**Product**
A passive cooling block for the lab bench. It holds 24 sample tubes upright, in order and cold.

**Who needs it and why**
Lab staff push tubes straight into crushed ice. The tubes tip over, the labels get wet and the order is lost.

**Tubes (bought by the user)**
- 0.5 mL snap-cap polypropylene, 0.5 g each: body 7.9 mm, rim 10 mm, 30 mm from tip to rim.
- Tip radius 1.5 to 2.4 mm, depending on supplier. A full sample reaches up to 25 mm above the tip.
- Standard hole: 8.1 mm, with a lead-in of at least 0.5 mm. Play in the finished product: 0.1 to 0.3 mm on diameter.

**Cooling**
- On ice: full tubes go from 22 °C to 4 °C within 5 minutes, with all positions within 1 K.
- Off the ice, starting at 1 °C: brings 24 full tubes from 22 °C to below 8 °C.
- The whole sample sits below the top face.

**Handling**
- One wet, gloved hand lifts it. Empty mass at most 0.8 kg.
- At most 130 x 90 x 40 mm without tubes, to fit ice pans.
- Rims stand at least 3 mm proud, with at least 7 mm between neighbouring rims.
- A thumb closes any cap with up to 70 N. The block must not rock.
- A dry tube then lifts out with under 2 N.
- No sharp edges.

**Environment**
- Crushed ice, dry ice, shallow liquid nitrogen, water baths: -196 °C upwards.
- Washed with mild detergent or 70% ethanol; autoclaved empty at 121 °C.
- Coolant must not reach the tubes from below.

**Volume and supply**
- 1,500 a year.
- We are a laboratory-ware maker with a general workshop for metal and plastics. Outside suppliers do moulding, casting, sheet work, extrusion and surface finishing.

---

**What the brief comes down to**

Three demands pull against each other. Stored cold wants mass, one-handed lifting limits it, and the tube fixes a narrow band for the well depth.

- Heat to remove: 24 samples of 0.5 mL hold 12 g x 4.18 = 50 J/K, and 24 tubes of 0.5 g hold about 23 J/K. From 22 to 4 °C that is 73 x 18 = 1,300 J.
- Largest force: 70 N straight down on any one tube, including a corner tube.
- Lifting: the block plus 24 full tubes, wet or frosted.

**1. Solid metal, to store cold**

A rack of two drilled 1.5 mm aluminium sheets is the light alternative. Even at the full 130 x 90 mm it weighs at most 95 g and stores 85 J/K. Starting at 1 °C, it would settle with the warm tubes at (85 x 1 + 73 x 22) / 158 = 11 °C, which misses the 8 °C limit. It would also touch each tube only at two rings.

A solid block of 711 g stores 711 x 0.90 = 640 J/K and settles at (640 x 1 + 73 x 22) / 713 = 3.2 °C. The remaining 4.8 K is margin for heat from the room.

**2. Aluminium 6061-T6**

The block contains 263 cm³ of metal. In copper that is 2.4 kg and in stainless steel 2.1 kg, both far over 0.8 kg. Plastics conduct about 0.3 W/m K, against 167 for this alloy.

If all the tubes give up their 1,300 J in 90 s, the average flow is 14.4 W. Through 33 mm of height, taking the smallest section (the top face, about 6,300 mm²) all the way, the difference is 14.4 x 0.033 / (167 x 0.0063) = 0.5 K.

**3. Four rows of six at 18.5 mm**

- Three rows of eight lose. Even at the smallest allowed pitch (10 mm rim + 7 mm gap = 17 mm), the well centres span 119 mm. A 130 mm block then has 5.5 mm from the end axes to its sides, which leaves a 1.5 mm wall at the ends, too thin for a finger groove or a generous bevel there.
- With four by six, the pitch can range from 17 mm up to where the mass limit stops it. At 20 mm, with the same margins, the block weighs 0.81 kg.
- 18.5 mm leaves 8.5 mm between rims and gives a block of 117 x 79 mm.

The 12 mm corner radius is nearly concentric with the corner wells, so the metal round them is about as thick as along the sides.

**4. Well depth, set by the sample and the rim**

The sample reaches 25 mm, so the well must be at least that deep. The rim of a 30 mm tube must stand 3 mm proud, so the well can be 27 mm deep at most. 26 mm sits in the middle: the sample ends 1 mm below the top face and the rim stands 4 mm above it.

Under the wells is a closed 7 mm floor, for a total height of 33 mm. Extruding the block with its holes would leave them open at the bottom and let coolant in.

**5. A seat meant to follow the tube without gripping it**

A plain flat-bottomed bore is simplest. Round a 2.4 mm tip, though, it leaves an air gap of about 1.6 mm just where the sample lies. The well therefore narrows from 14.9 mm down in a cone of 10° half angle.

A tube pushed into that cone would jam, since tan 10° = 0.18 is below the likely friction of polypropylene on the coat (0.2 to 0.3). So the cone ends in a round bottom of 2.5 mm radius, blunter than any listed tip. A tube whose own taper is no blunter than the cone lands on its tip, and the thumb's push goes straight into the floor. Shear there is 70 / (π x 5 x 7) = 0.6 MPa, which is negligible.

The corner wells lie 46.25 and 27.75 mm from the centre. The flat underside reaches 55 and 36 mm, so a push on any well stays inside the foot and the block does not rock on a flat bench.

**6. A grip within the outline**

Handles at the ends would have only (130 - 117) / 2 = 6.5 mm each, too little for gloved fingers. Flat sides rely on friction: loaded, the block weighs 7.2 N, so at a frosty friction of 0.1 each side needs 3.6 / 0.1 = 36 N of pinch.

A round groove runs all the way round at mid-height, 2.2 mm deep and 12.5 mm high, with a 10 mm radius. At its upper lip the flank leans 39° from vertical. Fingertips bearing there need about 3.6 / 0.80 = 4.5 N a side, even without friction. At least 5.6 mm of metal remains between groove and wells.

Bevels of 3.5 mm at 45° run round the top and the underside. With them, every outside edge is 135° or blunter.

**Making 1,500 a year**

Die casting is the rival process. Its draft counts against it: half a degree over the 14.4 mm straight bore adds 0.25 mm on diameter, so play starting at 0.1 mm ends at 0.35 mm, over the limit. Every well would still need machining after casting. Milling from flat bar holds a parallel bore.

1. Saw the blank from extruded flat bar, with 1 to 2 mm of stock on each face.
2. First set-up: mill the top, outline and upper bevel. Drill the wells at 8.1 and 5 mm, finish each seat with a 5 mm ball mill, and countersink the mouth by 0.5 mm. The ball gives the 2.5 mm round end, so no tapered form tool is needed.
3. Second set-up: grip the 6.7 mm band above the groove position in soft jaws. Mill the underside, flat within 0.1 mm, and the lower bevel.
4. Third and fourth set-ups: cut the groove with a 20 mm ball mill, from each long side in turn. The two halves blend on the short sides. The groove radius is the cutter's own.
5. Bead-blast, blow out the wells, anodise to about 15 µm, dye blue and seal. The coat protects the metal from meltwater and cleaners. It closes the bore by about 0.015 mm, leaving 0.185 mm of play.

**Assembly and packing**

1. Nothing is joined and there are no bought parts, so there are no joints or seals to fail between -196 and 121 °C.
2. Wash the block and gauge the wells before coating.
3. Try a tube in the wells after coating, then dry and pack.
4. The user adds the tubes from above.

**Check against the brief**

| Target | Verdict |
|---|---|
| 130 x 90 x 40 mm | Met: 117 x 79 x 33 mm |
| 0.8 kg empty | Met: 0.71 kg |
| Play 0.1 to 0.3 mm; lead-in 0.5 mm | Play met if the bores gauge 8.02 to 8.21 mm before coating (0.185 mm nominal); lead-in met: 0.5 mm with no margin, so the countersink's tolerance runs upwards only |
| Sample below the top face | Met: by 1 mm, for a tube that stands on its tip |
| Rim 3 mm proud; 7 mm between rims | Met: 4 mm; 8.5 mm |
| 70 N on any cap without rocking | Met on a flat bench; to be tested on crushed ice, which can give way unevenly |
| 22 to 4 °C in 5 minutes | To be tested; estimate 1.5 to 3 minutes |
| Positions within 1 K | To be tested; 0.5 K through the metal at the average flow, and the early peak and uneven ice add to it |
| Below 8 °C off the ice | To be tested; 3.2 °C before room heat |
| Dry tube out under 2 N | To be tested with each supplier's tubes |
| One wet gloved hand | To be tested |
| No sharp edges | Met: 135° or blunter |
| No coolant from below | Met: closed floor |
| -196 to 121 °C, cleaning | Metal suits the range; crazing of the coat and fading of its dye to be tested |

**Trade-offs I accept, and an open point**

- The round end is only 0.1 mm larger in radius than the bluntest listed tip. A tube with a cone blunter than 10° could touch the seat's cone and stick. That is not accepted but open: the suppliers' cones must be measured before release, and the seat's angle widened if any is blunter.
- Nothing holds a tube down. The user steadies it by 4 mm of rim while opening the cap.
- Frost in a well may raise the pull to several newtons.
- Blind wells hold rinse water until the block is turned over.
- Bleach and strong alkali attack the coat, so the instructions must exclude them.

design.py (build123d, millimetres) builds the pieces and their assembly, and ends with product, the parts list, where each made piece names the folder of its shop programs. Its other words: order: each copy with the way it comes from, and how far; carries: the load of its use; yearly: how many are made in a year; spec: the ratings, loads, sizes and flows of such a product.

FILE: design.py
"""Passive aluminium cooling block for 24 microcentrifuge tubes of 0.5 mL."""
from math import cos, radians, sin, tan

from build123d import *


# Body
LENGTH, WIDTH, HEIGHT = 117, 79, 33
CORNER_R = 12
BEVEL = 3.5  # 45 degrees

# Finger groove, all round at mid-height
GROOVE_R = 10
GROOVE_DEPTH = 2.2

# Wells: standard hole for the 0.5 mL tube (7.9 across, rim 10)
TUBE_LENGTH = 30
COLUMNS, ROWS, PITCH = 6, 4, 18.5
WELL_D = 8.1
LEAD_IN = 0.5  # 45 degrees
WELL_DEPTH = 26  # covers a full sample and leaves the rim and the cap free to grip
SEAT_ANGLE = 10  # half angle of the cone, which stays clear of the tube's own
TIP_R = 2.5  # round end, blunter than a tube's tip, which stands on it and so can't wedge

# Depths below the top face of the round end's centre and of the cone's wide end
TIP_CENTRE = WELL_DEPTH - TIP_R
SEAT_TOP = TIP_CENTRE - (WELL_D / 2 - TIP_R / cos(radians(SEAT_ANGLE))) / tan(radians(SEAT_ANGLE))

MATERIAL = "aluminium 6061-T6"


def well():
    """The room of one well, its mouth at z = 0: lead-in, bore, cone and round end."""
    seat = radians(SEAT_ANGLE)
    cone_end = (TIP_R * cos(seat), -TIP_CENTRE - TIP_R * sin(seat))
    with BuildPart() as room:
        with BuildSketch(Plane.XZ):
            with BuildLine():
                Polyline((0, -WELL_DEPTH), (0, 0), (WELL_D / 2 + LEAD_IN, 0),
                         (WELL_D / 2, -LEAD_IN), (WELL_D / 2, -SEAT_TOP), cone_end)
                RadiusArc(cone_end, (0, -WELL_DEPTH), TIP_R)
            make_face()
        revolve(axis=Axis.Z)
    return room.part


def make_block():
    with BuildPart() as block:
        # Body, bevelled round the top and the underside
        with BuildSketch() as outline:
            RectangleRounded(LENGTH, WIDTH, CORNER_R)
        extrude(amount=HEIGHT)
        chamfer(block.edges().filter_by(Plane.XY), BEVEL)

        # Finger groove
        with BuildSketch(Plane.YZ):
            with Locations((WIDTH / 2 + GROOVE_R - GROOVE_DEPTH, HEIGHT / 2)):
                Circle(GROOVE_R)
        sweep(path=Pos(Z=HEIGHT / 2) * outline.wire(), mode=Mode.SUBTRACT)

        # Wells
        with Locations((0, 0, HEIGHT)), GridLocations(PITCH, PITCH, COLUMNS, ROWS):
            add(well(), mode=Mode.SUBTRACT)
    return block.part


if __name__ == "__main__":
    block = make_block()
    assembly = Compound(children=[
        Location((0, 0, 0)) * block,  # Block-1
    ])

# Handling: the block is lifted by its groove, a tube is pinched at its rim
GRAMS = 711
WEIGHT = round(GRAMS * 9.81 / 1000, 1)  # N
LIFT = 100
BED_DEPTH, BED_PUSH = 8, 10  # mm and N, to bed the block in crushed ice
TUBE_WEIGHT = 0.005  # N, empty; a dry tube has play in its well, so nothing else resists
SUCTION = 0.03  # N; on ice the seat sweats, and a film 0.2 thick holds 0.7 kPa over 40 mm2
CAP_TRAVEL, CAP_OPEN, CAP_CLOSE = 3, 20, 40  # mm of the plug in the tube's mouth, and its peaks in N
CAP_T, CAP_TAB = 1, 6.5  # the cap's thickness, and its tab's reach from the tube's axis
FRONT_GROOVE = [0, -WIDTH / 2 + GROOVE_DEPTH, HEIGHT / 2]
TUBE_X, TUBE_Y = -PITCH * (COLUMNS - 1) / 2, PITCH * (ROWS - 1) / 2
RIM_Z = HEIGHT - WELL_DEPTH + TUBE_LENGTH

product = {
    "name": "Cooling block, 24 wells",
    "yearly": 1500,
    "pieces": {"Block": {"folder": "block", "material": MATERIAL, "finish": "#4168bd anodised aluminium"}},
    "order": [{"put": ["Block-1"]}],
    "carries": [{"on": ["Block-1"], "newtons": 70}],  # a thumb closing the stiffest snap cap
    "spec": {
        "size": [LENGTH, WIDTH, HEIGHT],
        "grams": GRAMS,
        "mates": [["Block-1", "tube 0.5 hole"]],
        "wetted": ["Block-1"],  # by coolant and cleaner; only the tube touches the sample
        "meets": ["water", "ethanol", "autoclave"],
        "range_c": [-196, 121],
        "acts": [
            {"act": "lift", "mate": "bench", "from": 0, "to": LIFT, "grip": "Block-1", "at": FRONT_GROOVE,
             "by": ["weight"], "curve": [[0, WEIGHT], [LIFT, WEIGHT]], "source": "worked"},
            {"act": "set down on ice", "mate": "crushed ice", "from": LIFT, "to": 0, "grip": "Block-1",
             "at": FRONT_GROOVE, "by": ["weight", "ice giving way"],
             "curve": [[LIFT, -WEIGHT], [BED_DEPTH, -WEIGHT], [0, BED_PUSH]], "source": "estimated"},
            {"act": "tube into hole", "mate": "tube 0.5", "from": WELL_DEPTH, "to": 0, "at": [TUBE_X, TUBE_Y, RIM_Z],
             "hold": "Block-1", "by": ["weight"],
             "curve": [[WELL_DEPTH, -TUBE_WEIGHT], [0, -TUBE_WEIGHT]], "source": "worked"},
            # The other hand holds the tube down in its well
            {"act": "snap cap open", "mate": "tube 0.5", "from": 0, "to": CAP_TRAVEL,
             "at": [TUBE_X, TUBE_Y - CAP_TAB, RIM_Z], "hold": "Block-1", "by": ["the bought tube's plug and bead"],
             "curve": [[0, 0], [0.5, CAP_OPEN], [1.5, 5], [CAP_TRAVEL, 0.5]], "source": "usual values"},
            # The round end of the seat bears the push
            {"act": "snap cap close", "mate": "tube 0.5", "from": CAP_TRAVEL, "to": 0,
             "at": [TUBE_X, TUBE_Y, RIM_Z + CAP_T], "hold": "Block-1", "by": ["the bought tube's plug and bead"],
             "curve": [[CAP_TRAVEL, 0.5], [1.5, 10], [0.5, CAP_CLOSE], [0.2, 15], [0, CAP_CLOSE]],
             "source": "usual values"},
            {"act": "tube from hole", "mate": "tube 0.5", "from": 0, "to": WELL_DEPTH, "at": [TUBE_X, TUBE_Y, RIM_Z],
             "hold": "Block-1", "by": ["weight", "suction of the condensate in the seat"],
             "curve": [[0, SUCTION], [1, TUBE_WEIGHT], [WELL_DEPTH, TUBE_WEIGHT]], "source": "worked"},
        ],
    },
}
